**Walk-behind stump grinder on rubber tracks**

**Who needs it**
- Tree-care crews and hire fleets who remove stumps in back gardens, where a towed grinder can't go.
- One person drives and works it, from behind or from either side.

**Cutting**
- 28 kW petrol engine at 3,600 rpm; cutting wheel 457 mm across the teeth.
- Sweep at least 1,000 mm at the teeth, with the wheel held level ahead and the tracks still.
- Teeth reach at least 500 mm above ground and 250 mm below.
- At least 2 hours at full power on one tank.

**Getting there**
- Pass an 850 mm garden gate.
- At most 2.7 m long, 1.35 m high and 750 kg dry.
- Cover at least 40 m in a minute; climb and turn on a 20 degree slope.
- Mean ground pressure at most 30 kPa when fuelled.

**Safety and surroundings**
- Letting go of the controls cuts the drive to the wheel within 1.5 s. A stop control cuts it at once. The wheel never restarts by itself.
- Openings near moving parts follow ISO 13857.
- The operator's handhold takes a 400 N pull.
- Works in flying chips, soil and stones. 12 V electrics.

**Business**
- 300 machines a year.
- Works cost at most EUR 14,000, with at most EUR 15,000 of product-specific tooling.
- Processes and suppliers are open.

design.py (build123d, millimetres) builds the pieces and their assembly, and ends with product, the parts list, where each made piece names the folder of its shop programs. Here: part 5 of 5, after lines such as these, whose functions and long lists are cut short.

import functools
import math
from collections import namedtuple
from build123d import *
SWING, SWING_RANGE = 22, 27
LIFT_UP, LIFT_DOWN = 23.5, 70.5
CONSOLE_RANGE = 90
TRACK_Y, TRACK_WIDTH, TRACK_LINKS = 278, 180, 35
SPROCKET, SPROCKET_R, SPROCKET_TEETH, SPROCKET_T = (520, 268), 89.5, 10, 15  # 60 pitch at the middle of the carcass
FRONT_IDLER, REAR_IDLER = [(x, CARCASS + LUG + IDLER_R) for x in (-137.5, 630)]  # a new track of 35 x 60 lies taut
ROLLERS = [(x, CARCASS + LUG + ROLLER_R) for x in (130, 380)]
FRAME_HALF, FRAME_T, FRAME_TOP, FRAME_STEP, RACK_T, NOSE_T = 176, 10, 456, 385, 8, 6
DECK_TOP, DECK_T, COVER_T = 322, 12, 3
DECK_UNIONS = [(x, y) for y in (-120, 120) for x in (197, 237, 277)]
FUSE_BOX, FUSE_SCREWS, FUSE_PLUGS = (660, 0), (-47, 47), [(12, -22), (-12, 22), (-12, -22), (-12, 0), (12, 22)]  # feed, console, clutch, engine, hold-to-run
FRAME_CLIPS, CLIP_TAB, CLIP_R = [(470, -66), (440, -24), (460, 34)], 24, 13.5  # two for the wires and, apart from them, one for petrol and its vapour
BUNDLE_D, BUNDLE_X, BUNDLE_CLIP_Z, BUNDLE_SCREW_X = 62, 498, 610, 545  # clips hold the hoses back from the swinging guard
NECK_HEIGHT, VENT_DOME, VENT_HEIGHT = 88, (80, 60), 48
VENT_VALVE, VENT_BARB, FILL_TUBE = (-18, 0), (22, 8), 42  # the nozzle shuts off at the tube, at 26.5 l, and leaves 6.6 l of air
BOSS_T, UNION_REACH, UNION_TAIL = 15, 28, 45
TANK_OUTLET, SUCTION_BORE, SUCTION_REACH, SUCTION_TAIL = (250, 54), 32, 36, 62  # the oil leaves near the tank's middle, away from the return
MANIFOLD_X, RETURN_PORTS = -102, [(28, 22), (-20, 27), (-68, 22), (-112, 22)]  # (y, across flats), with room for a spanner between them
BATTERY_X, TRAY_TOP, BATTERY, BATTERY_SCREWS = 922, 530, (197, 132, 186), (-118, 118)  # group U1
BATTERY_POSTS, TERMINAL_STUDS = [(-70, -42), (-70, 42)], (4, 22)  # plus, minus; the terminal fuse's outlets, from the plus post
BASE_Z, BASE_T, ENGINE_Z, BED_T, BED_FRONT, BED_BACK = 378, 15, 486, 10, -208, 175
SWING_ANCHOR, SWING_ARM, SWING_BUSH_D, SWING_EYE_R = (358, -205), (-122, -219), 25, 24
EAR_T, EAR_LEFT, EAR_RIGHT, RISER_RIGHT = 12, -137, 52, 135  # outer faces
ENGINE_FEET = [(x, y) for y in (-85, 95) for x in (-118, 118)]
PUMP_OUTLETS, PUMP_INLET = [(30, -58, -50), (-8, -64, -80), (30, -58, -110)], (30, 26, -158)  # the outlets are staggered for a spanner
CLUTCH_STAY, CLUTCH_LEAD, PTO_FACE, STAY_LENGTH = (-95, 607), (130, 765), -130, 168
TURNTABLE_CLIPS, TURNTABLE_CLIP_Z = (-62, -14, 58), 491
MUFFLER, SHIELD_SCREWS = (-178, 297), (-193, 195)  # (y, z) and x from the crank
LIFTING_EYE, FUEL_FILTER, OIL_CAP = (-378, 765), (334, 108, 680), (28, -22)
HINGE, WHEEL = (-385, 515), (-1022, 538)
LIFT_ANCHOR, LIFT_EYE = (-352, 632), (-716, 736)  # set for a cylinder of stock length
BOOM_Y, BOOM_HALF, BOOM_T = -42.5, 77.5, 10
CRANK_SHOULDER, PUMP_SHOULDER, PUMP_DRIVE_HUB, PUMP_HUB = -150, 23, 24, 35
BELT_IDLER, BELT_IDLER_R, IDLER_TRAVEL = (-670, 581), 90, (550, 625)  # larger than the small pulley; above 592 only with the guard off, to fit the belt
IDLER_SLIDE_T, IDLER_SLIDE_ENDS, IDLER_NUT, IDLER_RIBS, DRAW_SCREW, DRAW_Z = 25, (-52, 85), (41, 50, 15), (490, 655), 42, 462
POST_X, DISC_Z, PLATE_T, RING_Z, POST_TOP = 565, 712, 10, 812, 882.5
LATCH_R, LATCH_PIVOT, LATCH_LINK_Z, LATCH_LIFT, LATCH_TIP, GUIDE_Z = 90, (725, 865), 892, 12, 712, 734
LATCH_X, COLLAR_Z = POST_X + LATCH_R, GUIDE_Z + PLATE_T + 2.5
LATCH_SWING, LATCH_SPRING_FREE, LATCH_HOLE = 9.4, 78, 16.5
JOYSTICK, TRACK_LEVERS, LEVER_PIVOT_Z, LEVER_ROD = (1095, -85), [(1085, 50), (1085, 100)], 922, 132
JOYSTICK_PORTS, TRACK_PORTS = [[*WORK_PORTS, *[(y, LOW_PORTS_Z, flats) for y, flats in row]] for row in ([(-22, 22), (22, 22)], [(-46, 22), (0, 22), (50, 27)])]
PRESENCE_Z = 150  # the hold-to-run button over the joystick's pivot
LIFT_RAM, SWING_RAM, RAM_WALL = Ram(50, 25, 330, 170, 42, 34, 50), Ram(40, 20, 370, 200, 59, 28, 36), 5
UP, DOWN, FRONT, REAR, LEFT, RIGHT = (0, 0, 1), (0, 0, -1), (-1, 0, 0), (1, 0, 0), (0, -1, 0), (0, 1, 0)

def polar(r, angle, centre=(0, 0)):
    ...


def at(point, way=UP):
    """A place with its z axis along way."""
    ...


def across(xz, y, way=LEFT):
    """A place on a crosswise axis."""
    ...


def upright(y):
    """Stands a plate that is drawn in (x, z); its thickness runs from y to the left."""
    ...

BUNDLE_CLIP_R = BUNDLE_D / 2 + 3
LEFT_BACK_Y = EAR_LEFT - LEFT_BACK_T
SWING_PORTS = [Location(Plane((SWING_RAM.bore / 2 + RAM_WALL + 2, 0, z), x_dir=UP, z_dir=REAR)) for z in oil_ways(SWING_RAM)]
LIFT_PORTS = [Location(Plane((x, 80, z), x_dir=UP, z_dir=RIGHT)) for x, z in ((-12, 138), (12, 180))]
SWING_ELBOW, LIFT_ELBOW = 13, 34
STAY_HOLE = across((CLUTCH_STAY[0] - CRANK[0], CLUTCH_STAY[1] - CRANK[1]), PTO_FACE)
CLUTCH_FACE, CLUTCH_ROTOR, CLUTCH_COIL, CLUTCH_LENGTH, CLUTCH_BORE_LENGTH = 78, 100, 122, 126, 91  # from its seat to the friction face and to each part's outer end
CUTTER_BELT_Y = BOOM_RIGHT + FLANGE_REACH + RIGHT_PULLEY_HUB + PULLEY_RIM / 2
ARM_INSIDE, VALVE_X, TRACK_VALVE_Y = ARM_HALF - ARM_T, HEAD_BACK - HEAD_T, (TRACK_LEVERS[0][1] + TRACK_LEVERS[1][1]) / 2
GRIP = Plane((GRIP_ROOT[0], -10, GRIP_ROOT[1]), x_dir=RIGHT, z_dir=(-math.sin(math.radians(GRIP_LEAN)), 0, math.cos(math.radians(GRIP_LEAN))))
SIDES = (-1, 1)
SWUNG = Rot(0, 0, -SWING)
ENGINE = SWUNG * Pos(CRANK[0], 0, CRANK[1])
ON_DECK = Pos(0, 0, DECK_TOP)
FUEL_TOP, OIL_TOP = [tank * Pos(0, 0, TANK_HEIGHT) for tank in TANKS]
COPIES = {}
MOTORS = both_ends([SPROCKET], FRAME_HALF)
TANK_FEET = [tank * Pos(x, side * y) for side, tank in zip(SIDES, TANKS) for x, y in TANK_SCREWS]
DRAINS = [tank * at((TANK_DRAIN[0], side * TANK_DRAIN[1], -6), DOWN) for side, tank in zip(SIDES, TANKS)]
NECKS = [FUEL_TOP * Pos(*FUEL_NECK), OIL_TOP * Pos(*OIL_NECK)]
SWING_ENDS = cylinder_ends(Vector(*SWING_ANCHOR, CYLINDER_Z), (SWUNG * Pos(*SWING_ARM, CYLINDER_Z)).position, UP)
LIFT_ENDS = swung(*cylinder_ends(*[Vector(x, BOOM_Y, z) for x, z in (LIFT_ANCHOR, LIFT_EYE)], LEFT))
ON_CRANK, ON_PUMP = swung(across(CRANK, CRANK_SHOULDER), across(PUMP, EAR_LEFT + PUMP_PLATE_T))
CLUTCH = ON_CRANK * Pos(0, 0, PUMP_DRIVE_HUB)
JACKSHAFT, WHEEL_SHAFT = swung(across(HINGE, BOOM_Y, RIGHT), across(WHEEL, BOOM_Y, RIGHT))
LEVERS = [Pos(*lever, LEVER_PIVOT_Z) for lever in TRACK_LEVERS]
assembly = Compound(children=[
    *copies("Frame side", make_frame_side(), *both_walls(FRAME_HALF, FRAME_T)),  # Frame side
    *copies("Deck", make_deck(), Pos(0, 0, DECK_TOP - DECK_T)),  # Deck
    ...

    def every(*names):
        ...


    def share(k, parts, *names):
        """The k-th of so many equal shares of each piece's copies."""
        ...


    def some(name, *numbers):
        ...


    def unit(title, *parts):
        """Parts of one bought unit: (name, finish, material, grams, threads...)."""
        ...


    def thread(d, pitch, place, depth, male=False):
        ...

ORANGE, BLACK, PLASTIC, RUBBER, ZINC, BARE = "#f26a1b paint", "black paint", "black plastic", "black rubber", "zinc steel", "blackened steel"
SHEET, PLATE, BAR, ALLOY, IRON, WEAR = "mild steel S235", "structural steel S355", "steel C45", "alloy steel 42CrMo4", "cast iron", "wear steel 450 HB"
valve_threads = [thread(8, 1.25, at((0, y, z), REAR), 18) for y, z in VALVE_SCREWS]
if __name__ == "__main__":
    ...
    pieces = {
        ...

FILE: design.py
        **unit("battery box, group U1", ("Battery box", PLASTIC, "PP", 600), ("Battery lid", PLASTIC, "PP", 300)),
        **unit("lead-acid starter battery 12 V 32 Ah, 340 CCA", ("Battery", PLASTIC, "PP", 8500)),
        **unit("battery terminal clamp with covered fuses, 200 A and 30 A", ("Terminal fuse", "red plastic", "PA6", 140)),
        **unit("fuse and relay box 12 V: 15 A engine, 7.5 A clutch and 3 A control fuses, start relay, self-holding clutch relay, 1 s timer on the hold-to-run input only", ("Fuse box", PLASTIC, "PA6", 280)),
        **unit("V-twin petrol engine 999 cc, 28.3 kW at 3600 rpm, fuel injected, with muffler",
               ("Engine block", "#7d8083 paint", "aluminium", 48000, thread(10, 1.5, STAY_HOLE, 35)), ("Intake manifold", PLASTIC, "PA6", 1500), ("Crankshaft", "steel", "steel", 1500, thread(16, 2, Pos(0, 0, 113 - CRANK_SHOULDER), 40)), ("Valve cover", "#2e2f31 paint", "aluminium", 500),
               ("Engine oil cap", "#56646b plastic", "PA6", 40), ("Fan housing", PLASTIC, "PP", 2200), ("Fan grille", PLASTIC, "PP", 300), ("Key panel", PLASTIC, "PP", 400), ("Engine oil filter", "yellow paint", "steel", 400), ("Air cleaner", PLASTIC, "PP", 1900),
               ("Engine controller", PLASTIC, "PA6", 500), ("Throttle", ZINC, "steel", 400), ("Starter", BLACK, "steel", 3400),
               ("Muffler", "#3a3633 paint", "steel", 5200, *[thread(6, 1, across((x, MUFFLER[1]), MUFFLER[0] - 68.5), 14) for x in SHIELD_SCREWS]), ("Muffler guard", "#8a857c paint", "steel", 150)),
        **unit("electromagnetic clutch-brake 12 V 5 A, 270 N m, with a 160 pulley of 3 SPB grooves", ("Clutch rotor", ZINC, "steel", 3750), ("Clutch pulley", ZINC, "steel", 5800), ("Clutch coil", BLACK, "steel", 1900)),
        # Belts are drawn tensioned, and their cogs are left out
        **unit("banded cogged wedge belt 3 x XPB 1400", ("Engine belt", RUBBER, "rubber", 1010)),
        **unit("banded cogged wedge belt 3 x XPB 1950", ("Cutter belt", RUBBER, "rubber", 1400)),
        **unit("banded cogged wedge belt 2 x XPZ 937", ("Pump belt", RUBBER, "rubber", 190)),
        **unit("flat idler pulley 180 x 62 with ball bearings", ("Belt idler", ZINC, "steel", 2060), ("Belt idler core", "steel", "steel", 350)),
        **unit("round carbide stump tooth 32, three flats, M10 shank", ("Tooth", "dark grey paint", "steel", 90, thread(10, 1.5, Pos(0, 0, -22), 20, True))),
        **unit("two-spool hydraulic valve with joystick and hold-to-run button 12 V 3 A, open centre, spring centred, 160 bar relief, port reliefs on the swing of 40 bar to the piston side and 55 bar to the rod side", ("Joystick valve", BLACK, IRON, 4600, *valve_threads), ("Joystick boot", RUBBER, "rubber", 90), ("Joystick", PLASTIC, "steel", 300),
               ("Presence switch", PLASTIC, "PA6", 10)),
        **unit("two-spool hydraulic valve for two levers, open centre, spring centred, each spool with its own 20 l/min inlet, 160 bar relief and counterbalance valves, 16 bore return", ("Track valve", BLACK, IRON, 5600, *valve_threads), ("Lever hub", ZINC, "steel", 110, thread(10, 1.5, Pos(0, 0, 22), 16))),
        **unit("tapered knob M10", ("Lever knob", PLASTIC, "bakelite", 25, thread(10, 1.5, Pos(0, 0, 20), 20))),
        **unit("push-on grip for 22 x 6 flat bar", ("Latch grip", RUBBER, "rubber", 25)),
        **unit("latching emergency stop button 22 mm, two normally closed contacts, 10 A", ("Stop button", "red plastic", "PA6", 40, thread(22, 1, Pos(), 20, True)), ("Stop contact block", PLASTIC, "PA6", 50, thread(22, 1, Pos(), 18))),
        **unit("two-pole toggle switch off - run - momentary engage, 12 V 15 A, M12 bush", ("Cutter switch", "chrome", "steel", 35, thread(12, 0.75, Pos(0, 0, 17), 17, True))),
    }
    pieces["Lever rod"]["threads"] = [thread(10, 1.5, Pos(0, 0, z), 20, True) for z in (20, LEVER_ROD)]
    pieces["Idler nut"]["threads"] = [thread(12, 1.75, Pos(0, 0, IDLER_NUT[2]), IDLER_NUT[2])]

    # ------------------------------------------------------------ bodies and joins
    ENGINE_PARTS = ("Engine block", "Intake manifold", "Valve cover", "Engine oil cap", "Fan housing", "Fan grille", "Key panel", "Engine oil filter", "Air cleaner", "Engine controller", "Throttle", "Starter", "Muffler", "Muffler guard")
    TANK_WASHERS, CURTAIN_WASHERS = every("Large washer")[:8], every("Large washer")[8:]
    HANDS, EARS = ("left", "right"), ("Ear", "Right ear")
    INNER_WALLS = every("Fuel tank wall", "Tank wall")
    POCKET_PARTS = ("Holder packing", "Plain holder", "Tapped holder", "Holder screw, thread lock", "Long holder screw, thread lock", "Tooth", "Tooth nut")
    # Each wheel of the tracks: its name, its copy, its axle, its axis in (x, z) and its side
    RUNNERS = [(f"{hand} {name}", f"{piece}-{2 * k + i % 2 + 1}", f"Roller axle-{3 * k + i}" if i else f"Fork axle-{k + 1}", axis, SIDES[k]) for k, hand in enumerate(HANDS)
               for i, (name, piece, axis) in enumerate(zip(("front idler", "rear idler", "front roller", "rear roller"), ("Idler", "Idler", "Roller", "Roller"), (FRONT_IDLER, REAR_IDLER, *ROLLERS)))]

    bodies = {
        "frame": [],
        **{f"{hand} sprocket": share(k, 2, "Track motor shaft", "Sprocket hub", "Sprocket", "Sprocket screw, thread lock") + some("Hub washer", k + 1) + some("Hub screw, thread lock", k + 1) for k, hand in enumerate(HANDS)},
        **{name: [wheel, *share(k, 8, "Wheel bearing outer ring", "Wheel seal")] for k, (name, wheel, *_) in enumerate(RUNNERS)},
        "turntable": every("Swing bearing cone", "Spindle", "Grease shield", "Spindle lock nut", "Spindle washer", "Spindle screw, thread lock", "Turntable base", *EARS, "Ear boss", "Riser", "Turntable web", "Engine bed", "Jack block", "Jack screw", "Jack nut",
                           "Bar keeper", "Turntable back", "Pump shelf", "Pump plate", "Pump clamp screw", "Lock washer", "Heat shield washer",
                           "Left back plate", "Lead grommet", "Clutch stay", "Clutch stay screw", *ENGINE_PARTS, "Heat shield", "Heat shield screw, thread lock", "Engine screw", "Nut bar",
                           "Fuel filter", "Pump", "Pump elbow", "Pump screw, thread lock", "Pump belt", "Clutch coil", "Engine belt", "Trunnion", "Thrust shim", "Trunnion screw, thread lock", "Jackshaft bearing outer ring", "Left guard", "Guard strip", "Clutch cover", "Guard tab", "Pin boss")
        + share(0, 2, "Guard screw, thread lock", "Lift pin") + share(1, 2, "Cable clip", "Cable clip screw, thread lock", "Swing bush") + ["Spring pin-3", "Grease nipple-5"],
        "swing barrel": ["Swing cylinder barrel-1", "Swing pin-1", "Spring pin-1"],
        "swing rod": ["Swing cylinder rod-1", "Swing cylinder clevis-1", "Swing pin-2", "Spring pin-2"],
        "crankshaft": every("Crankshaft", "Pump drive pulley", "Clutch rotor", "Clutch pulley", "Clutch screw, thread lock"),
        "pump shaft": ["Pump shaft-1", "Pump pulley-1", "Hub washer-3", "Hub screw, thread lock-3"],
        "jackshaft": every("Jackshaft", "Jackshaft bearing inner ring", "Small pulley") + ["Large pulley-1"] + some("Key", 1, 2) + some("Shaft washer", 1, 2) + some("Shaft screw, thread lock", 1, 2),
        "boom": every("Boom side", "Hood", "Boom rib", "Hood lip", "Guard spacer", "Hood boss", "Hood disc", "Pivot tube", "Pivot bush", "Right back plate", "Right guard", "Flange bearing housing", "Flange bearing screw", "Flange bearing nut",
                      "Cutter belt", "Belt idler core", "Idler slide", "Idler spacer", "Idler washer", "Idler screw", "Idler nut", "Slide guide", "Draw anchor", "Draw screw", "Draw nut", "Left wing", "Right wing", "Side curtain", "Rear curtain", "Left corner curtain", "Right corner curtain",
                      "Short curtain screw", "Long curtain screw", "Curtain nut", "Boom guard tab", "Boom pin boss", "Grease extension", "Curtain strip", "Bearing cover", "Bearing cover nut", "Bearing cover screw, thread lock")
        + share(1, 2, "Guard screw, thread lock", "Lift pin") + ["Spring pin-4"] + some("Grease nipple", 2, 3, 6) + CURTAIN_WASHERS,
        "lift barrel": ["Lift cylinder barrel-1"],
        "lift rod": ["Lift cylinder rod-1"],
        "belt idler": ["Belt idler-1"],
        "cutter wheel": every("Wheel shaft", "Flange bearing insert", "Flange bearing set screw", "Wheel hub", "Wheel spacer", "Cutter disc", "Disc screw, thread lock", *POCKET_PARTS)
        + ["Wheel pulley-1", "Shaft washer-3", "Shaft screw, thread lock-3"] + some("Key", 3, 4),
        "console": every("Console hub", "Console bush", "Console hub screw, thread lock", "Arm ring", "Arm side", "Latch guide", "Latch pivot", "Console head", "Grab rail", "Rail post", "Apron", "Apron screw", "Apron nut",
                         "Joystick valve", "Joystick boot", "Track valve", "Valve screw, thread lock", "Stop button", "Stop contact block", "Cutter switch", "Cutter switch nut", "Latch spring", "Latch clip"),
        "latch pin": every("Latch pin", "Latch washer", "Latch spring pin"),
        "latch lever": every("Latch lever", "Lever boss", "Latch grip"),
        "joystick": every("Joystick", "Presence switch"),
        **{f"{hand} lever": share(k, 2, "Lever hub", "Lever rod", "Lever knob") for k, hand in enumerate(HANDS)},
    }

    def joined(how, firsts, seconds):
        return [[a, b, how] for a in firsts for b in seconds]

    def welds(first, *others):
        return joined("weld", every(first), every(*others))

    def each(how, first, *others):
        """Each copy of a piece with its own share of the others."""
        return [[copy, other, how] for k, copy in enumerate(every(first)) for other in share(k, len(COPIES[first]), *others)]

    joins = [
        *welds("Frame side", "Deck", "Belly pan", "Frame step", "Frame top"), *welds("Frame step", "Deck", "Frame top"), ["Frame side-1", "Swing lug-1", "weld"],
        *welds("Pedestal", "Frame top", "Latch disc"), *welds("Latch disc", "Post", "Console stop"), *welds("Belly pan", "Hatch nut", "Rear cover nut"), *each("weld", "Tank shelf", "Tank stay"), *welds("Battery tray", "Tank shelf", "Battery tray nut"), *welds("Nose cover", "Nose cover nut"),
        *each("weld", "Track beam", "Beam mount", "Tension plate", "Fork guide"), *each("weld", "Beam mount", "Beam gusset", "Frame side"), *each("weld", "Fork back", "Fork cheek"),
        *[join for k, (_, wheel, *_) in enumerate(RUNNERS) for join in joined("press", [wheel], share(k, 8, "Wheel bearing outer ring", "Wheel seal"))],
        *each("weld", "Tank base", "Tank front", "Tank back", "Drain boss"), *welds("Tank wall", "Suction pad"),
        *[join for k, wall in enumerate(INNER_WALLS) for join in joined("weld", [wall], share(k, 2, "Tank base", "Tank front", "Tank back"))],
        *joined("weld", ["Fuel tank shell-1"], share(0, 2, "Tank base", "Tank front", "Tank back", "Filler neck") + every("Tank boss", "Fill tube", "Fuel tank wall", "Vent dome", "Canister bracket")), *welds("Vent dome", "Vent lid"),
        *joined("weld", ["Oil tank shell-1"], share(1, 2, "Tank base", "Tank front", "Tank back", "Filler neck") + every("Tank wall", "Filter pad")),
        ["Battery lid-1", "Battery box-1", "snap"], ["Vent valve-1", "Vent lid-1", "snap"], ["Lead grommet-1", "Left back plate-1", "snap"], ["Terminal fuse-1", "Battery-1", "clamp"], ["Edge trim-1", "Frame top-1", "clamp"],
        *joined("press", ["Swing housing-1"], every("Swing bearing cup", "Swing seal")), ["Spindle-1", "Swing bearing cone-1", "press"],
        *welds("Turntable base", *EARS, "Riser", "Turntable web"), *welds("Engine bed", *EARS, "Riser", "Turntable web", "Bar keeper"), *welds("Turntable web", *EARS), *welds("Right ear", "Ear boss"),
        *welds("Turntable back", "Engine bed", "Riser", "Pump shelf"), ["Engine bed-1", "Jack block-1", "weld"], ["Pump plate-1", "Jack block-2", "weld"],
        ["Swing lug-1", "Swing bush-1", "press"], ["Turntable base-1", "Swing bush-2", "press"],
        *joined("weld", ["Left back plate-1"], ["Ear-1", *every("Engine bed", "Turntable back", "Pump shelf", "Guard tab")]),
        *[[ear, boss, "weld"] for ear, boss in zip(every(*EARS), every("Pin boss"))], *each("weld", "Boom side", "Boom pin boss"),
        *[[pin, cross, "press"] for pin, cross in zip(every("Swing pin", "Lift pin"), every("Spring pin"))], *welds("Swing cylinder rod", "Swing cylinder clevis"),
        *joined("press", ["Jackshaft-1"], every("Jackshaft bearing inner ring")),
        *welds("Left guard", "Guard strip", "Clutch cover"), *welds("Right guard", "Right wing"),
        *welds("Boom side", "Hood", "Pivot tube"), *each("weld", "Boom side", "Boom rib", "Hood lip"), *each("press", "Pivot tube", "Pivot bush"),
        *joined("weld", ["Boom side-1"], every("Hood boss", "Left wing")), *joined("weld", ["Boom side-2"], every("Hood disc", "Guard spacer")),
        *joined("weld", ["Right back plate-1"], ["Boom rib-2", "Hood lip-2", *every("Guard spacer", "Slide guide", "Draw anchor", "Boom guard tab", "Bearing cover nut")]),
        *joined("press", ["Console hub-1"], every("Console bush")), *welds("Arm side", "Arm ring", "Latch guide", "Console head"), *welds("Grab rail", "Console head", "Rail post"), *welds("Rail post", "Console head"),
        *welds("Latch lever", "Lever boss"), ["Latch grip-1", "Latch lever-1", "press"], ["Joystick boot-1", "Joystick valve-1", "press"], *joined("press", ["Latch pin-1"], every("Latch spring pin")), ["Latch clip-1", "Latch pivot-1", "snap"],
    ]

    # ------------------------------------------------------------ joints
    def way(place, direction=UP):
        return [round(c, 6) for c in Plane(place).from_local_coords(direction) - place.position]

    def joint(name, on, moves, place, kind="hinge", **more):
        return {"name": name, "type": kind, "on": on, "moves": moves, "at": list(place.position), "axis": way(place), **more}

    def stroke(length, ram):
        return [length - ram.shut - ram.stroke, length - ram.shut]

    def rocking(anchor, eye, hinge, angles, now):
        """How far a cylinder turns either way about its anchor, while its eye goes round the hinge through these angles."""
        def heading(angle):
            return Vector(*hinge) + (Vector(*eye) - Vector(*hinge)).rotate(Axis.Z, angle) - Vector(*anchor)
        turns = [heading(now).get_signed_angle(heading(angle), Vector(UP)) for angle in angles]
        return [math.floor(min(turns)), math.ceil(max(turns))]

    def lengths(ends):
        return (ends[1].position - ends[0].position).length

    joints = [
        *[joint(f"{hand} track", "frame", f"{hand} sprocket", across(SPROCKET, side * TRACK_Y)) for side, hand in zip(SIDES, HANDS)],
        *[joint(name, "frame", name, across(axis, side * TRACK_Y)) for name, _, _, axis, side in RUNNERS],
        joint("swing", "frame", "turntable", ON_DECK, range=[SWING - SWING_RANGE, SWING + SWING_RANGE]),
        joint("swing barrel", "frame", "swing barrel", Pos(SWING_ENDS[0].position), range=rocking(SWING_ANCHOR, SWING_ARM, (0, 0), range(-SWING_RANGE, SWING_RANGE + 1), -SWING)),
        joint("swing rod", "swing barrel", "swing rod", SWING_ENDS[1], "slide", range=stroke(lengths(SWING_ENDS), SWING_RAM)),
        joint("lift", "turntable", "boom", JACKSHAFT, range=[-LIFT_DOWN, LIFT_UP]),
        joint("lift barrel", "turntable", "lift barrel", SWUNG * across(LIFT_ANCHOR, BOOM_Y), range=rocking(LIFT_ANCHOR, LIFT_EYE, HINGE, (-LIFT_UP, LIFT_DOWN), 0)),
        joint("lift rod", "lift barrel", "lift rod", LIFT_ENDS[1], "slide", range=stroke(lengths(LIFT_ENDS), LIFT_RAM)),
        joint("cutter", "boom", "cutter wheel", SWUNG * across(WHEEL, BOOM_Y)),
        joint("belt idler", "boom", "belt idler", SWUNG * across(BELT_IDLER, CUTTER_BELT_Y)),
        joint("jackshaft", "turntable", "jackshaft", SWUNG * across(HINGE, BOOM_Y)),
        joint("crankshaft", "turntable", "crankshaft", ON_CRANK),
        joint("pump", "turntable", "pump shaft", ON_PUMP),
        joint("console", "frame", "console", Pos(POST_X, 0, RING_Z), range=[-CONSOLE_RANGE, CONSOLE_RANGE], after={"latch": LATCH_SWING}, holds_by=["Latch pin-1", "Latch disc-1"]),
        joint("latch", "console", "latch lever", across(LATCH_PIVOT, 0, RIGHT), range=[0, LATCH_SWING], holds_by="hand"),
        joint("latch pin", "console", "latch pin", Pos(LATCH_X, 0, GUIDE_Z), "slide", range=[0, LATCH_LIFT]),
        joint("joystick", "console", "joystick", Pos(*JOYSTICK, LEVER_PIVOT_Z), "ball", range=[-12, 12], holds_by=["Joystick-1", "Joystick valve-1"]),  # a sprung gimbal, which doesn't turn about the stick
        *[joint(f"{hand} lever", "console", f"{hand} lever", lever * upright(0), range=[-20, 20], holds_by=[f"Lever hub-{k + 1}", "Track valve-1"]) for k, (hand, lever) in enumerate(zip(HANDS, LEVERS))],
    ]
    loops = [
        {"between": ["swing rod", "turntable"], "at": list(SWING_ENDS[1].position), "axis": UP},
        {"between": ["lift rod", "boom"], "at": list(LIFT_ENDS[1].position), "axis": way(JACKSHAFT)},
        {"between": ["latch lever", "latch pin"], "type": "slot", "at": [LATCH_X, GRIP.origin.Y, LATCH_LINK_Z], "axis": RIGHT, "along": REAR},
    ]
    couples = [
        *[{"follows": name, "drive": f"{HANDS[k // 4]} track", "between": [wheel, f"Sprocket-{k // 4 + 1}"], "belt": f"Track-{k // 4 + 1}"} for k, (name, wheel, *_) in enumerate(RUNNERS)],
        {"follows": "jackshaft", "drive": "cutter", "between": ["Small pulley-1", "Wheel pulley-1"], "belt": "Cutter belt-1"},
        {"follows": "belt idler", "drive": "cutter", "between": ["Belt idler-1", "Wheel pulley-1"], "belt": "Cutter belt-1", "crossed": True},
        {"follows": "crankshaft", "drive": "jackshaft", "between": ["Clutch pulley-1", "Large pulley-1"], "belt": "Engine belt-1"},
        {"follows": "pump", "drive": "crankshaft", "between": ["Pump pulley-1", "Pump drive pulley-1"], "belt": "Pump belt-1"},
    ]

    # ------------------------------------------------------------ hoses and wires
    def via(body, *points):
        """Points that a body carries; those on the turntable are given as it stands straight ahead."""
        return [(body, ((SWUNG if body == "turntable" else Pos()) * Pos(*point)).position) for point in points]

    def port(body, place, lead=35):
        """The end of a line, from its fitting outward."""
        return [(body, place.position), (body, (place * Pos(0, 0, lead)).position)]

    def line(d, start, middle, end, finish=RUBBER):
        stops = [*start, *middle, *end[::-1]]
        spots = [spot for _, spot in stops]
        chords = [b - a for a, b in zip(spots, spots[1:])]
        ways = [chords[0], *[a / a.length ** 2 + b / b.length ** 2 for a, b in zip(chords, chords[1:])], chords[-1]]  # a circle's tangent through three points
        return {"d": d, "finish": finish, "through": [[body, list(spot), list(along.normalized())] for (body, spot), along in zip(stops, ways)]}

    def arch(side, across_by=0, out_by=0):
        """The slack loop from the console over its post and down through the clip between the tanks; a hose lies beside and above its middle."""
        y = side * (40 + BUNDLE_CLIP_R) + across_by
        return [stop for x, z, normal in ARCH for a, b in [polar(out_by, normal, (x, z))] for stop in via("console" if x > 650 else "frame", (a, y, b))]

    def strap(side, k, finish):
        body, middle = arch(side)[k]
        along = Vector(1, 0, 0).rotate(Axis.Y, 90 - ARCH[k][2]) * 20
        return line(BUNDLE_D + 4, [], [(body, middle - along), (body, middle + along)], [], finish)

    def valve_port(side, k):
        y, z, _ = (JOYSTICK_PORTS if side < 0 else TRACK_PORTS)[k]
        return port("console", at((VALVE_X - 148, (JOYSTICK[1] if side < 0 else TRACK_VALVE_Y) + y, z), FRONT), 5)

    def sleeved(side, k, middle, end):
        return line(HOSE, valve_port(side, k), arch(side, *SLEEVE_PLACES[k]) + middle, end)

    def union(k, below=False):
        return port("frame", COPIES["Deck union"][k] * (at((0, 0, -DECK_T - 16), DOWN) if below else Pos(0, 0, 44)), 5)

    def ferrule(body, place, height):
        return port(body, place * at((-45, 0, height), FRONT), 10)

    def pump_port(k):
        return port("turntable", ON_PUMP * at(PUMP_OUTLETS[k], LEFT) * Pos(0, 0, 44), 10)

    def return_port(k):
        return port("frame", COPIES["Return filter"][0] * at((MANIFOLD_X, RETURN_PORTS[k][0], -14), DOWN), 20)

    def clipped(k, aside):
        """Through a clip, this far to the right of its middle: forward on the frame, upward on the turntable."""
        if k < len(FRAME_CLIPS):
            return via("frame", *[(FRAME_CLIPS[k][0] + x, FRAME_CLIPS[k][1] + aside, FRAME_TOP + CLIP_R) for x in (9, -9)])
        return via("turntable", *[(BED_BACK + BED_T + CLIP_R, TURNTABLE_CLIPS[k - len(FRAME_CLIPS)] + aside, TURNTABLE_CLIP_Z + z) for z in (-9, 9)])

    def sheath(d, inner, first, last, finish):
        """A conduit or guard over a line, between two of its points."""
        return {"d": d, "finish": finish, "through": inner["through"][first:last]}

    HOSE, RETURN_HOSE, SUCTION_HOSE = 15, 23, 44  # 8, 16 and 32 bore
    TAILS = [COPIES["Fuel union"][0] * at((-UNION_TAIL, 0, UNION_REACH), FRONT), COPIES["Suction union"][0] * at((-SUCTION_TAIL, 0, SUCTION_REACH), FRONT)]
    # The bundles' middle in (x, z), and the angle of its outward side; each hose's place in its sleeve, across and outward
    ARCH = [(925, 858, 90), (820, 868, 78), (705, 912, 68), (590, 946, 90), (503, 911, 135), (470, 830, 183), (485, 772, 199), (497, 712, 184), (BUNDLE_X, BUNDLE_CLIP_Z + 25, 180), (BUNDLE_X, BUNDLE_CLIP_Z - 15, 180)]
    SLEEVE_PLACES = [(-10, 17), (10, 17), (-19, 0), (19, 0), (-10, -17), (10, -17)]
    #   An idle spool passes its oil at about 3 bar. Both valves' returns (the track valve's at 2.9 m/s) and the motors' drains go back through the filter.
    #   Every line that crosses to the turntable is longer than it needs at either end of the swing, and passes over the frame's edge trim
    lift_hoses = [
        sleeved(-1, 0, via("frame", (457, -79, 548), (334, -69, 509)) + via("turntable", (205, -41, 434), (54, -67, 419), (-2, -70, 417), (-210, -69, 436), (-242, -67, 460), (-294, -46, 648), (-306, -41, 677)), ferrule("lift barrel", LIFT_ENDS[0] * LIFT_PORTS[0], LIFT_ELBOW)),
        sleeved(-1, 1, via("frame", (459, -60, 547), (331, -57, 493)) + via("turntable", (209, -43, 415), (76, -81, 407), (-12, -92, 408), (-201, -88, 430), (-269, -85, 505), (-316, -71, 639), (-330, -67, 673)), ferrule("lift barrel", LIFT_ENDS[0] * LIFT_PORTS[1], LIFT_ELBOW)),
    ]
    hoses = [
        *[line(BUNDLE_D, [], arch(side), [], "#2b2b2b fabric") for side in SIDES], strap(-1, 1, "grey fabric"), strap(1, 3, "black fabric"),  # sleeves and their straps
        line(BUNDLE_D + 16, [], [arch(-1)[0], *via("console", (VALVE_X - 150, JOYSTICK[1], 872))], [], "#2b2b2b fabric"),  # the left sleeve's mouth
        *lift_hoses, sheath(HOSE + 3, lift_hoses[0], len(ARCH) + 3, len(ARCH) + 7, "#a8742a fabric"),
        sleeved(-1, 2, via("frame", (459, -108, 541), (415, -134, 528)) + via("swing barrel", (334, -184, 507)), port("swing barrel", SWING_ENDS[0] * SWING_PORTS[0] * Pos(0, 0, 34), 5)),
        sleeved(-1, 3, via("frame", (458, -83, 522), (390, -130, 482)) + via("swing barrel", (319, -162, 463), (192, -185, 432)), ferrule("swing barrel", SWING_ENDS[0] * SWING_PORTS[1], SWING_ELBOW)),
        line(HOSE, valve_port(-1, 4), via("console", (921, -114, 825), (791, -122, 857), (675, -128, 912)) + via("frame", (595, -130, 928), (520, -132, 905), (454, -112, 785), (455, -92, 646), (425, -101, 520)) + via("turntable", (330, -78, 542)), pump_port(0)),
        sleeved(-1, 5, via("frame", (506, -53, 565), (429, 55, 552), (432, 143, 593)), return_port(3)),
        sleeved(1, 0, via("frame", (466, 35, 546), (354, -49, 479), (300, -86, 452)), union(2)),
        sleeved(1, 1, via("frame", (446, 40, 534), (413, -1, 525), (304, -60, 462), (253, -107, 417)), union(1)),
        sleeved(1, 2, via("frame", (431, 110, 499), (369, 130, 475), (339, 132, 463)), union(5)),
        sleeved(1, 3, via("frame", (429, 118, 513), (400, 131, 501), (269, 133, 452)), union(4)),
        sleeved(1, 4, via("frame", (514, 63, 590), (481, 4, 532)) + via("turntable", (314, -49, 519), (293, -48, 543)), pump_port(1)),
        sleeved(1, 5, via("frame", (510, 75, 561), (441, 7, 496)) + via("turntable", (323, -13, 538)), pump_port(2)),
        line(RETURN_HOSE, valve_port(1, 6), via("console", (866, 134, 836), (700, 142, 893)) + via("frame", (582, 138, 920), (440, 107, 834), (426, 82, 773), (447, 91, 605), (452, 195, 568)), return_port(1)),
        line(12, union(3), via("frame", (286, 190, 498), (309, 209, 510), (397, 280, 563)), return_port(0)),
        line(12, union(0), via("frame", (235, -25, 435), (255, 2, 437), (331, 128, 440), (383, 192, 510)), return_port(2)),
        line(SUCTION_HOSE, port("frame", TAILS[1], 10), via("frame", (508, 78, 505), (474, 70, 502)) + via("turntable", (318, 68, 594)), port("turntable", ON_PUMP * at(PUMP_INLET, LEFT), 10)),
        # Petrol and its vapour keep to the right of the pedestal and the wires to its left, each in their own clips
        line(12, port("frame", TAILS[0], 15), via("frame", (640, -144, 716), (640, -3, 652), (639, 31, 627), (542, 58, 546)) + clipped(2, 4.5) + via("frame", (351, 118, 476)) + via("turntable", (213, 82, 445)) + clipped(5, 4.5)
             + via("turntable", (288, 92, 570), (308, 108, 588)) + via("turntable", *[(*FUEL_FILTER[:2], FUEL_FILTER[2] + z) for z in (-5, 27, 59)]) + via("turntable", (302, 95, 848), (227, 66, 920), (199, 56, 931)), port("turntable", ENGINE * at((60, 30, 315), REAR), 20)),  # petrol
        line(9, port("frame", COPIES["Vent valve"][0] * at((-VENT_BARB[0], 0, VENT_BARB[1]), FRONT), 20), via("frame", (651, -189, 718), (615, -180, 725), (549, -202, 821), (540, -212, 850), (495, -245, 902), (469, -262, 894)), port("frame", COPIES["Vapour canister"][0] * Pos(14, 20, 229), 10), "dark grey rubber"),  # vapour
        line(9, port("frame", COPIES["Vapour canister"][0] * Pos(-14, 20, 229), 10), via("frame", (438, -259, 881), (475, -228, 895), (520, -192, 845), (570, -160, 764), (615, -97, 685), (608, 54, 609), (546, 68, 570), (525, 55, 550)) + clipped(2, -6) + via("frame", (350, 76, 473)) + via("turntable", (229, 74, 412)) + clipped(5, -6)
             + via("turntable", (247, 57, 557), (285, 92, 628), (292, 100, 771), (239, 43, 917), (160, 4, 949)), port("turntable", ENGINE * at((60, -10, 315), REAR), 20), "dark grey rubber"),  # purge
        *[line(HOSE, union(k, True), via("frame", *[(x + dx, y + dx / 150 * (end[0][1].Y - y), z) for dx, z in ((20, 240), (55, 225), (110, 235))]), end)  # under the deck, to the motors
          for k, (x, y) in enumerate(DECK_UNIONS) for end in [port("frame", MOTORS[k // 3] * at((-48, 0, 30 * (k % 3) - 145), FRONT), 10)]],
    ]
    # Supply: 12 V from the 32 Ah battery, charged by the engine's 25 A alternator through the starter lead. Both leads from the plus post are fused at the post.
    #   200 A: starter, 150 A, by a 25 mm2 lead in conduit; the earth lead is 25 mm2 too.
    #   30 A: 6 mm2 to the fuse box, which has three branches.
    #     15 A: engine loom, 2.5 mm2: key switch, controller, fuel pump and ignition, 10 A.
    #     7.5 A: clutch, 5 A. Its current runs through the clutch relay, up the console loom (7 x 1 mm2), through the stop button's first contact and the cutter switch's first pole, and back to the clutch's lead.
    #       So the stop button and "off" each cut the clutch at once, with no relay or timer in between. Without current it opens and brakes the wheel.
    #     3 A: control, after the key. The stop button's second contact cuts ignition and fuel. The cutter switch's second pole lets the starter run only in "off", and pulls the clutch relay in only in the sprung "engage".
    #       The relay then holds itself from the clutch's lead, so after the key, the stop button, "off" or a stall (the oil pressure switch) the wheel stays braked until it is engaged anew.
    #       The hold-to-run button has a lead of its own (2 x 0.5 mm2) to the timer, which drops the relay once the joystick has been let go for 1 s. The valves are worked by hand.
    PLUS = [port("frame", COPIES["Terminal fuse"][0] * at((-34, y, 18), FRONT), 40) for y in TERMINAL_STUDS]
    MINUS = port("frame", COPIES["Battery"][0] * Pos(*BATTERY_POSTS[1], BATTERY[2] - 10) * at((-8, 0, 0), FRONT), 66)
    FUSES = [port("frame", COPIES["Fuse box"][0] * Pos(*plug, 58), 10) for plug in FUSE_PLUGS]
    STICK = via("joystick", *[(JOYSTICK[0], JOYSTICK[1] + y, LEVER_PIVOT_Z + z) for y, z in ((6, PRESENCE_Z - 9.5), (0.5, 117), (0, 100), (0, 10), (0, -10))])
    starter_lead = line(10, PLUS[0], via("frame", (619, -95, 593), (602, -97, 566), (579, -93, 533), (560, -83, 510)) + clipped(1, 4.5) + via("frame", (387, -6, 477)) + via("turntable", (228, 6, 436)) + clipped(4, 4.5) + via("turntable", (272, 1, 590), (278, 24, 610)),
                        port("turntable", ENGINE * at((213, 70, -2), REAR), 8), "red plastic")
    wires = [
        starter_lead, sheath(13, starter_lead, 1, -1, "black plastic"),
        line(10, MINUS, via("frame", (697, 6, 657), (656, -34, 593), (624, -61, 538), (604, -70, 515)) + clipped(0, -4) + via("frame", (384, -88, 477)) + via("turntable", (219, -69, 431)) + clipped(3, -4) + via("turntable", (201, -62, 574), (198, -50, 604)),
             port("turntable", ENGINE * at((135, -20, 15), REAR), 8)),  # earth
        line(6, PLUS[1], via("frame", (697, -21, 649), (676, -22, 585)), FUSES[0], "red plastic"),
        line(9, FUSES[1], via("frame", (641, -3, 567), (605, -56, 571), (576, -68, 565)) + arch(-1, *SLEEVE_PLACES[4])[::-1] + via("console", (1004, -28, 840), (993, 71, 827)), port("console", COPIES["Stop contact block"][0] * at((0, 6, -58), DOWN), 8)),  # console loom
        line(7, port("console", COPIES["Stop contact block"][0] * at((0, -17, -26), LEFT), 4), [], port("console", COPIES["Cutter switch"][0] * at((0, 9, -20), RIGHT), 4)),
        line(4, STICK, via("console", (1086, -85, 898), (1058, -85, 897)) + via("console", (1026, -84, 896)) + arch(-1) + via("frame", (570, -67, 555), (599, -56, 561), (662, 11, 553)), FUSES[4]),  # hold-to-run button
        line(9, FUSES[3], via("frame", (631, -47, 580), (558, -83, 560), (533, -80, 541)) + clipped(1, -6.5) + via("frame", (377, -29, 474)) + via("turntable", (217, -18, 439)) + clipped(4, -6.5)
             + via("turntable", (218, -4, 643), (231, 19, 679), (251, 84, 787), (200, 125, 915), (119, 133, 967), (38, 133, 989)), port("turntable", ENGINE * at((-110, 131, 360), REAR), 8)),  # engine loom
        line(7, FUSES[2], via("frame", (616, -55, 563), (561, -72, 535), (539, -68, 513)) + clipped(0, 5) + via("frame", (390, -73, 476)) + via("turntable", (213, -57, 449)) + clipped(3, 5)
             + via("turntable", (210, -53, 583), (183, -79, 697), (167, -89, 723)) + via("turntable", *[(CLUTCH_LEAD[0], y, CLUTCH_LEAD[1]) for y in (EAR_LEFT + 4, LEFT_BACK_Y - 4)]) + via("turntable", (98, -212, 772), (61, -242, 766)),
             port("turntable", CLUTCH * at((0, 80, CLUTCH_COIL - 12), RIGHT), 8)),  # clutch
    ]
    cables = hoses + wires

    # ------------------------------------------------------------ order of assembly
    def put(direction, *sets, travel=1500):
        """One step for each copy, or for each list of copies that go in together."""
        return [{"put": copies if isinstance(copies, list) else [copies], "from": list(direction), "travel": travel} for copies in sets]

    def place_of(copy):
        name, number = copy.rsplit("-", 1)
        return COPIES[name][int(number) - 1]

    def axial(*sets, travel=1500, direction=UP, then=()):
        """Each set goes in along its copies' own axes, after the moves that then gives; those that lie parallel share a step."""
        steps = []
        for copies in sets:
            ways = {}
            for copy in copies if isinstance(copies, list) else every(copies):
                ways.setdefault(tuple(way(place_of(copy), direction)), []).append(copy)
            for along, parallel in ways.items():
                steps += [{"put": parallel, "path": [list(Vector(along) * travel), *map(list, then)]}] if then else put(along, parallel, travel=travel)
        return steps

    def group(name, first, *steps):
        return {"group": name, "steps": [{"put": first if isinstance(first, list) else [first]}, *[step for run in steps for step in (run if isinstance(run, list) else [run])]]}

    def laid(direction, name, *steps, **more):
        """A group, built aside and then put in."""
        return [group(name, *steps), *put(direction, f"@{name}", **more)]

    def wound(*belts):  # belts and tracks are endless, and are worked over their wheels with the tensioner slack
        return [{"put": [belt], "in_place": "wound"} for belt in belts]

    AHEAD, ASTERN, PORT, STARBOARD = (way(SWUNG, direction) for direction in (FRONT, REAR, LEFT, RIGHT))
    ENGINE_SCREW_WAYS = [[Vector(AHEAD) * 600] if x < 0 else [Vector(STARBOARD) * (-30 - y), Vector(ASTERN) * 280, (0, 0, 700)] for x, y in ENGINE_FEET]  # out from under the crankcase

    def runner(k):
        name, wheel, axle, *_ = RUNNERS[k]
        spacers = share(k - k // 4 - 1, 6, "Roller spacer") if k % 4 else share(k // 4, 2, "Fork spacer")
        return laid(DOWN if k % 4 else FRONT, name, wheel, put(LEFT, axle), axial(share(k, 8, "Wheel bearing inner ring", "Wheel bearing outer ring"), spacers, share(k, 8, "Wheel seal"))) + axial(share(k, 8, "Axle screw, thread lock"), travel=40, then=[(0, 0, -400)])

    def undercarriage(k):
        hand, mine = HANDS[k], functools.partial(share, k, 2)
        return [
            *axial(mine("Track motor", "Track motor shaft"), mine("Track motor screw, thread lock"), mine("Sprocket hub"), mine("Sprocket"), mine("Sprocket screw, thread lock"), some("Hub washer", k + 1), some("Hub screw, thread lock", k + 1)),
            *laid(FRONT, f"{hand} fork", mine("Fork back"), put(UP, mine("Fork cheek")), put(REAR, mine("Tensioner barrel", "Tensioner plunger")), axial(mine("Tensioner screw, thread lock")[:1]), runner(4 * k)),
            *axial(mine("Tensioner screw, thread lock")[1:], mine("Tensioner valve")),
            *[step for i in (1, 2, 3) for step in runner(4 * k + i)], *wound(*mine("Track")),
        ]

    def tank(k, shell, welded, fittings):
        mine = functools.partial(share, k, 2)
        return [group(f"{HANDS[k]} tank", mine("Tank base"), put(UP, mine("Tank front", "Tank back"), INNER_WALLS[k]), shell, axial(mine("Filler neck", "Drain boss")), welded, fittings, axial(mine("Drain plug"))),
                {"put": [f"@{HANDS[k]} tank"], "path": [[0, 0, 40], [0, SIDES[k] * 1500, 0]]}]

    order = [
        {"put": ["Belly pan-1"]}, *put(UP, every("Hatch nut")), *axial("Rear cover nut", travel=40), *put(LEFT, "Frame side-1", "Swing lug-1"), *put(RIGHT, "Frame side-2"), *put(UP, "Deck-1", "Frame step-1", "Frame top-1", "Pedestal-1", "Latch disc-1", "Post-1", every("Console stop")),
        *put(LEFT, "Beam mount-1", some("Beam gusset", 1, 2)), *put(RIGHT, "Beam mount-2", some("Beam gusset", 3, 4)), *put(DOWN, every("Track beam"), every("Tension plate", "Fork guide")),
        *axial(["Swing bush-1"], ["Grease nipple-4"]), *put(FRONT, "Deck cover-1"), *put(DOWN, every("Shim")[4:10], travel=28), *axial("Deck cover screw, thread lock"),
        *put(FRONT, "Edge trim-1", travel=40), *put(REAR, "Rear cover-1"), *axial("Rear cover screw, thread lock"),
        *laid(UP, "swing bearing", "Swing housing-1", axial(share(0, 2, "Swing bearing cup", "Swing bearing cone"), "Swing seal", "Spindle", share(1, 2, "Swing bearing cup", "Swing bearing cone"), "Grease shield", "Spindle lock nut")),
        *axial("Swing housing screw, thread lock", "Deck union", ["Grease nipple-1"]), *laid(FRONT, "nose", "Nose cover-1", axial("Nose cover nut", travel=40), put(DOWN, every("Shim")[:4])), *axial("Nose cover screw, thread lock"),
        *laid(REAR, "tank rack", "Battery tray-1", put(DOWN, every("Battery tray nut"), every("Tank shelf"), every("Tank stay"))), *put(REAR, every("Shim")[10:]), *axial("Rack washer", "Rack screw, thread lock"),
        *axial("Fuse box", "Fuse box screw, thread lock", share(0, 2, "Cable clip"), share(0, 2, "Cable clip screw, thread lock"), travel=100, then=[(0, 600, 0)]), *axial("Bundle clip", "Bundle clip screw", "Bundle clip nut"),
        *undercarriage(0), *undercarriage(1), *put(DOWN, "Hatch cover-1", every("Hatch screw, thread lock")),
        *laid(UP, "turntable", "Turntable base-1", put(UP, "Turntable web-1", every(*EARS), every("Riser")), laid(UP, "engine bed", "Engine bed-1", put(DOWN, every("Bar keeper")), put(UP, "Jack block-1")), axial("Pin boss", "Ear boss"),
              put(ASTERN, "Turntable back-1", "Pump shelf-1"), put(PORT, "Left back plate-1", every("Guard tab")), axial(["Swing bush-2"], ["Grease nipple-5"]),
              laid(AHEAD, "jack screw", "Jack screw-1", put(ASTERN, "Jack nut-1")), put(ASTERN, every("Nut bar")), axial(share(1, 2, "Cable clip"), share(1, 2, "Cable clip screw, thread lock"))),
        *axial("Lead grommet", "Spindle washer", "Spindle screw, thread lock"),
        *put(LEFT, every("Swing cylinder barrel", "Swing cylinder rod", "Swing cylinder clevis")), *axial("Swing pin"), *axial(some("Spring pin", 1, 2), travel=60),
        *put(STARBOARD, every(*ENGINE_PARTS, "Crankshaft")), *put(PORT, "Heat shield-1"), *axial("Heat shield washer", "Heat shield screw, thread lock"),
        *[step for k, moves in enumerate(ENGINE_SCREW_WAYS, 1) for step in axial(some("Lock washer", k), some("Engine screw", k), travel=48, then=moves)],
        *laid(AHEAD, "boom", "Hood-1", put(PORT, "Boom side-1", ["Boom rib-1", "Hood lip-1", "Hood boss-1", "Left wing-1", "Boom pin boss-1"]),
              put(STARBOARD, "Boom side-2", ["Boom rib-2", "Hood lip-2", "Hood disc-1", *every("Guard spacer"), "Boom pin boss-2"], "Pivot tube-1"),
              laid(STARBOARD, "back plate", "Right back plate-1", axial("Bearing cover nut"), put(STARBOARD, every("Boom guard tab", "Draw anchor", "Slide guide"))),
              axial("Pivot bush", direction=DOWN), axial(some("Grease nipple", 2, 3), "Idler slide", "Idler spacer", every("Belt idler", "Belt idler core")), put(DOWN, "Idler nut-1"),
              axial("Idler washer", "Idler screw"), put(STARBOARD, "Draw nut-1"), axial("Draw screw")),
        *put(DOWN, every("Thrust shim"), travel=200), *axial("Trunnion", "Trunnion screw, thread lock"), *put(PORT, "Jackshaft-1"), *axial(every("Jackshaft bearing inner ring", "Jackshaft bearing outer ring")),
        *put(UP, every("Lift cylinder barrel", "Lift cylinder rod")), *axial("Lift pin"), *axial(some("Spring pin", 3, 4), travel=60),
        *laid(DOWN, "cutter wheel", "Wheel hub-1", axial("Cutter disc", "Disc screw, thread lock", some("Holder packing", 1, 3), "Plain holder"), put(STARBOARD, some("Holder packing", 2, 4), every("Tapped holder")),
              axial("Holder screw, thread lock", "Long holder screw, thread lock"), axial("Tooth", "Tooth nut", travel=60)),
        *laid(PORT, "wheel shaft", "Wheel shaft-1", axial(["Key-3"], direction=REAR)),
        *axial("Wheel spacer", every("Flange bearing housing", "Flange bearing insert", "Flange bearing set screw")), *put(way(SWUNG * Rot(0, 45, 0), DOWN), every("Flange bearing nut")), *axial("Flange bearing screw"), *axial(["Grease nipple-6"], travel=20), *axial("Grease extension", travel=160),
        *put(STARBOARD, "Bearing cover-1"), *axial("Bearing cover screw, thread lock"), *axial(some("Key", 1, 2, 4), direction=REAR, travel=20),
        *axial("Large pulley", "Small pulley", "Wheel pulley", some("Shaft washer", 1, 2, 3), some("Shaft screw, thread lock", 1, 2, 3)), *wound("Cutter belt-1"),
        group("pump", "Pump plate-1", put(STARBOARD, "Jack block-2", every("Pump", "Pump shaft")), axial("Pump screw, thread lock")), {"put": ["@pump"], "path": [list(Vector(STARBOARD) * 55), list(Vector(ASTERN) * 1500)]},
        *axial(some("Lock washer", 5, 6), "Pump clamp screw"), *laid(ASTERN, "pump jack screw", "Jack screw-2", put(AHEAD, "Jack nut-2")), *axial("Pump elbow", travel=16, direction=DOWN, then=[(0, 0, 600)]),
        *axial("Pump pulley", ["Hub washer-3"], ["Hub screw, thread lock-3"], "Pump drive pulley"), *wound("Pump belt-1"),
        *axial(every("Clutch rotor", "Clutch pulley", "Clutch coil"), "Clutch screw, thread lock"), *wound("Engine belt-1"), *axial("Clutch stay", ["Lock washer-7"], "Clutch stay screw"),
        *laid(STARBOARD, "right guard", "Right guard-1", put(STARBOARD, "Right wing-1")),
        *put(DOWN, every("Side curtain"), "Rear curtain-1"), *put(PORT, "Curtain strip-1"), *put(STARBOARD, "Curtain strip-2"), *put(PORT, "Left corner curtain-1"), *put(STARBOARD, "Right corner curtain-1"),
        *axial(CURTAIN_WASHERS, "Short curtain screw", "Long curtain screw", travel=38), *axial("Curtain nut", travel=21),
        *laid(PORT, "left guard", "Left guard-1", put(STARBOARD, "Guard strip-1"), put(PORT, "Clutch cover-1")), *axial("Guard screw, thread lock", travel=20),
        *tank(0, laid(UP, "fuel tank shell", "Fuel tank shell-1", put(DOWN, "Fill tube-1")), put(UP, every("Tank boss", "Vent dome", "Canister bracket"), "Vent lid-1"),
              put(FRONT, "Vapour canister-1", "U-bolt-1") + axial("U-bolt nut", travel=40) + axial("Fuel union", "Fuel gauge", "Vent valve", "Fuel cap")),
        *tank(1, put(UP, "Oil tank shell-1"), axial("Filter pad", "Suction pad"), axial("Suction union", "Suction screw, thread lock", every("Return filter", "Return manifold"), "Filter screw, thread lock", "Breather cap")),
        *[step for k, side in enumerate(SIDES) for step in axial(TANK_WASHERS[4 * k:4 * k + 4], share(k, 2, "Tank screw, thread lock"), travel=20, then=[(0, side * 600, 0)])],
        *put(UP, "Fuel filter-1"),  # it hangs in its hose
        *put(UP, "Battery box-1", "Battery-1", "Battery clamp-1", every("Battery screw, thread lock"), "Terminal fuse-1", "Battery lid-1"),
        *laid(UP, "console", "Arm ring-1", put(LEFT, "Arm side-1"), put(RIGHT, "Arm side-2"), put(DOWN, "Latch guide-1"), put(UP, "Console head-1", "Rail post-1", "Grab rail-1"),
              laid(UP, "console hub", "Console hub-1", axial("Console bush", direction=DOWN)), axial("Console hub screw, thread lock"),
              put(REAR, "Latch washer-1", "Latch spring-1", travel=60), put(DOWN, "Latch pin-1"), put(REAR, "Latch spring pin-1"),
              laid(UP, "latch lever", "Latch lever-1", put(LEFT, "Lever boss-1"), axial("Latch grip")), axial("Latch pivot"), put(LEFT, "Latch spring pin-2"), axial("Latch clip", direction=FRONT, travel=60),
              put(DOWN, every("Joystick valve", "Joystick boot", "Joystick", "Presence switch"), every("Track valve", "Lever hub")), axial("Valve screw, thread lock", "Lever rod", "Lever knob"),
              put(DOWN, every("Stop contact block", "Cutter switch")), axial("Stop button", "Cutter switch nut"), put(DOWN, "Apron-1"), axial("Apron screw"), axial("Apron nut", travel=30)),
        *axial(["Shaft washer-4"], ["Shaft screw, thread lock-4"]),
    ]

    product = {
        "name": "Tracked stump grinder",
        "yearly": 300,
        "pieces": pieces,
        "bodies": bodies,
        "joins": joins,
        "joints": joints,
        "loops": loops,
        "couples": couples,
        "drives": [
            *[{"joint": f"{hand} track", "by": share(k, 2, "Track motor", "Track motor shaft"), "rated": 450, "peak": 450, "speed": 457} for k, hand in enumerate(HANDS)],  # 160 bar, 16 l/min each from its own pump section
            {"joint": "swing", "by": ["Swing cylinder barrel-1", "Swing cylinder rod-1"], "rated": 810, "peak": 1280, "speed": 14},  # 40 bar on the piston side and 55 on the rod side, 4 l/min; rated on the piston side at the worst lever, peak on the rod side at the best
            {"joint": "lift", "by": ["Lift cylinder barrel-1", "Lift cylinder rod-1"], "rated": 1350, "peak": 2800, "speed": 19},  # 160 bar; raising, on the rod side, at the worst and the best lever
            {"joint": "cutter", "by": ["Engine block-1", "Crankshaft-1"], "rated": 132, "peak": 146, "speed": 12150, "with": "lift"},
        ],
        "tools": [{"on": "Cutter disc-1", "at": list((SWUNG * across(WHEEL, BOOM_Y)).position), "payload_kg": 0}],
        "stops": [{"joint": "latch", "at": 0, "between": ["Latch lever-1", "Arm ring-1"]}, {"joint": "latch", "at": LATCH_SWING, "between": ["Latch pin-1", "Arm ring-1"]},
                  *[{"joint": "console", "at": side * CONSOLE_RANGE, "between": ["Latch pin-1", stop]} for side, stop in zip(SIDES, every("Console stop"))]],
        "springs": [{"copy": "Latch spring-1", "from": ["latch pin", list(COPIES["Latch spring"][0].position)], "to": ["console", [LATCH_X, 0, RING_Z]]}],
        "rolls": {"along": FRONT, "wheels": [[f"{hand} track", f"Sprocket-{k + 1}"] for k, hand in enumerate(HANDS)]},  # the sprockets drive the tracks, which lie on the ground
        # Every curtain folds aside at the ground, the tracks and the frame when the wheel is deep; these pairs meet first
        "bends": [[curtain, track] for corner, track in zip(every("Left corner curtain", "Right corner curtain"), every("Track")) for curtain in (corner, "Rear curtain-1")],
        "digs": every("Cutter disc", *POCKET_PARTS),
        "cables": cables,
        "order": order,
        "show": [
            {"move": {"roll": 400, "left lever": 15, "right lever": 15, "swing": SWING, "lift": LIFT_UP}, "seconds": 1.5},
            {"move": {"left lever": 0, "right lever": 0, "latch": LATCH_SWING}, "seconds": 0.2},
            {"move": {"console": -CONSOLE_RANGE, "swing": SWING + SWING_RANGE, "lift": 8, "cutter": 360}, "seconds": 1},
            {"move": {"latch": 0}, "seconds": 0.2},
            {"move": {"cutter": 1440, "swing": SWING - SWING_RANGE}, "seconds": 1.5, "steady": True},
            {"move": {"lift": -11, "cutter": 1800}, "seconds": 0.5, "steady": True},
            {"move": {"cutter": 2880, "swing": SWING + SWING_RANGE}, "seconds": 1.5, "steady": True},
        ],
        "spec": {
            "size": [2440, None, 1185],
            "grams": 644000,
            "volts": 12,
            "rpm": 3600,
            "hot": {"Muffler-1": 400, "Engine block-1": 120},
            "loads": [{"on": "Cutter disc-1", "newtons": 3400, "way": STARBOARD}, {"on": "Grab rail-1", "newtons": 400, "way": LEFT}],  # the side load that boom and turntable are sized for; a pull on the rail
            "flows": [{"of": fluid, "bar": 0.1, "in": list((neck * Pos(0, 0, NECK_HEIGHT - 5)).position), "out": list((tail * Pos(0, 0, -4)).position), "bore": bore}
                      for fluid, neck, tail, bore in zip(("petrol", "oil"), NECKS, TAILS, (5, 30))],
        },
    }
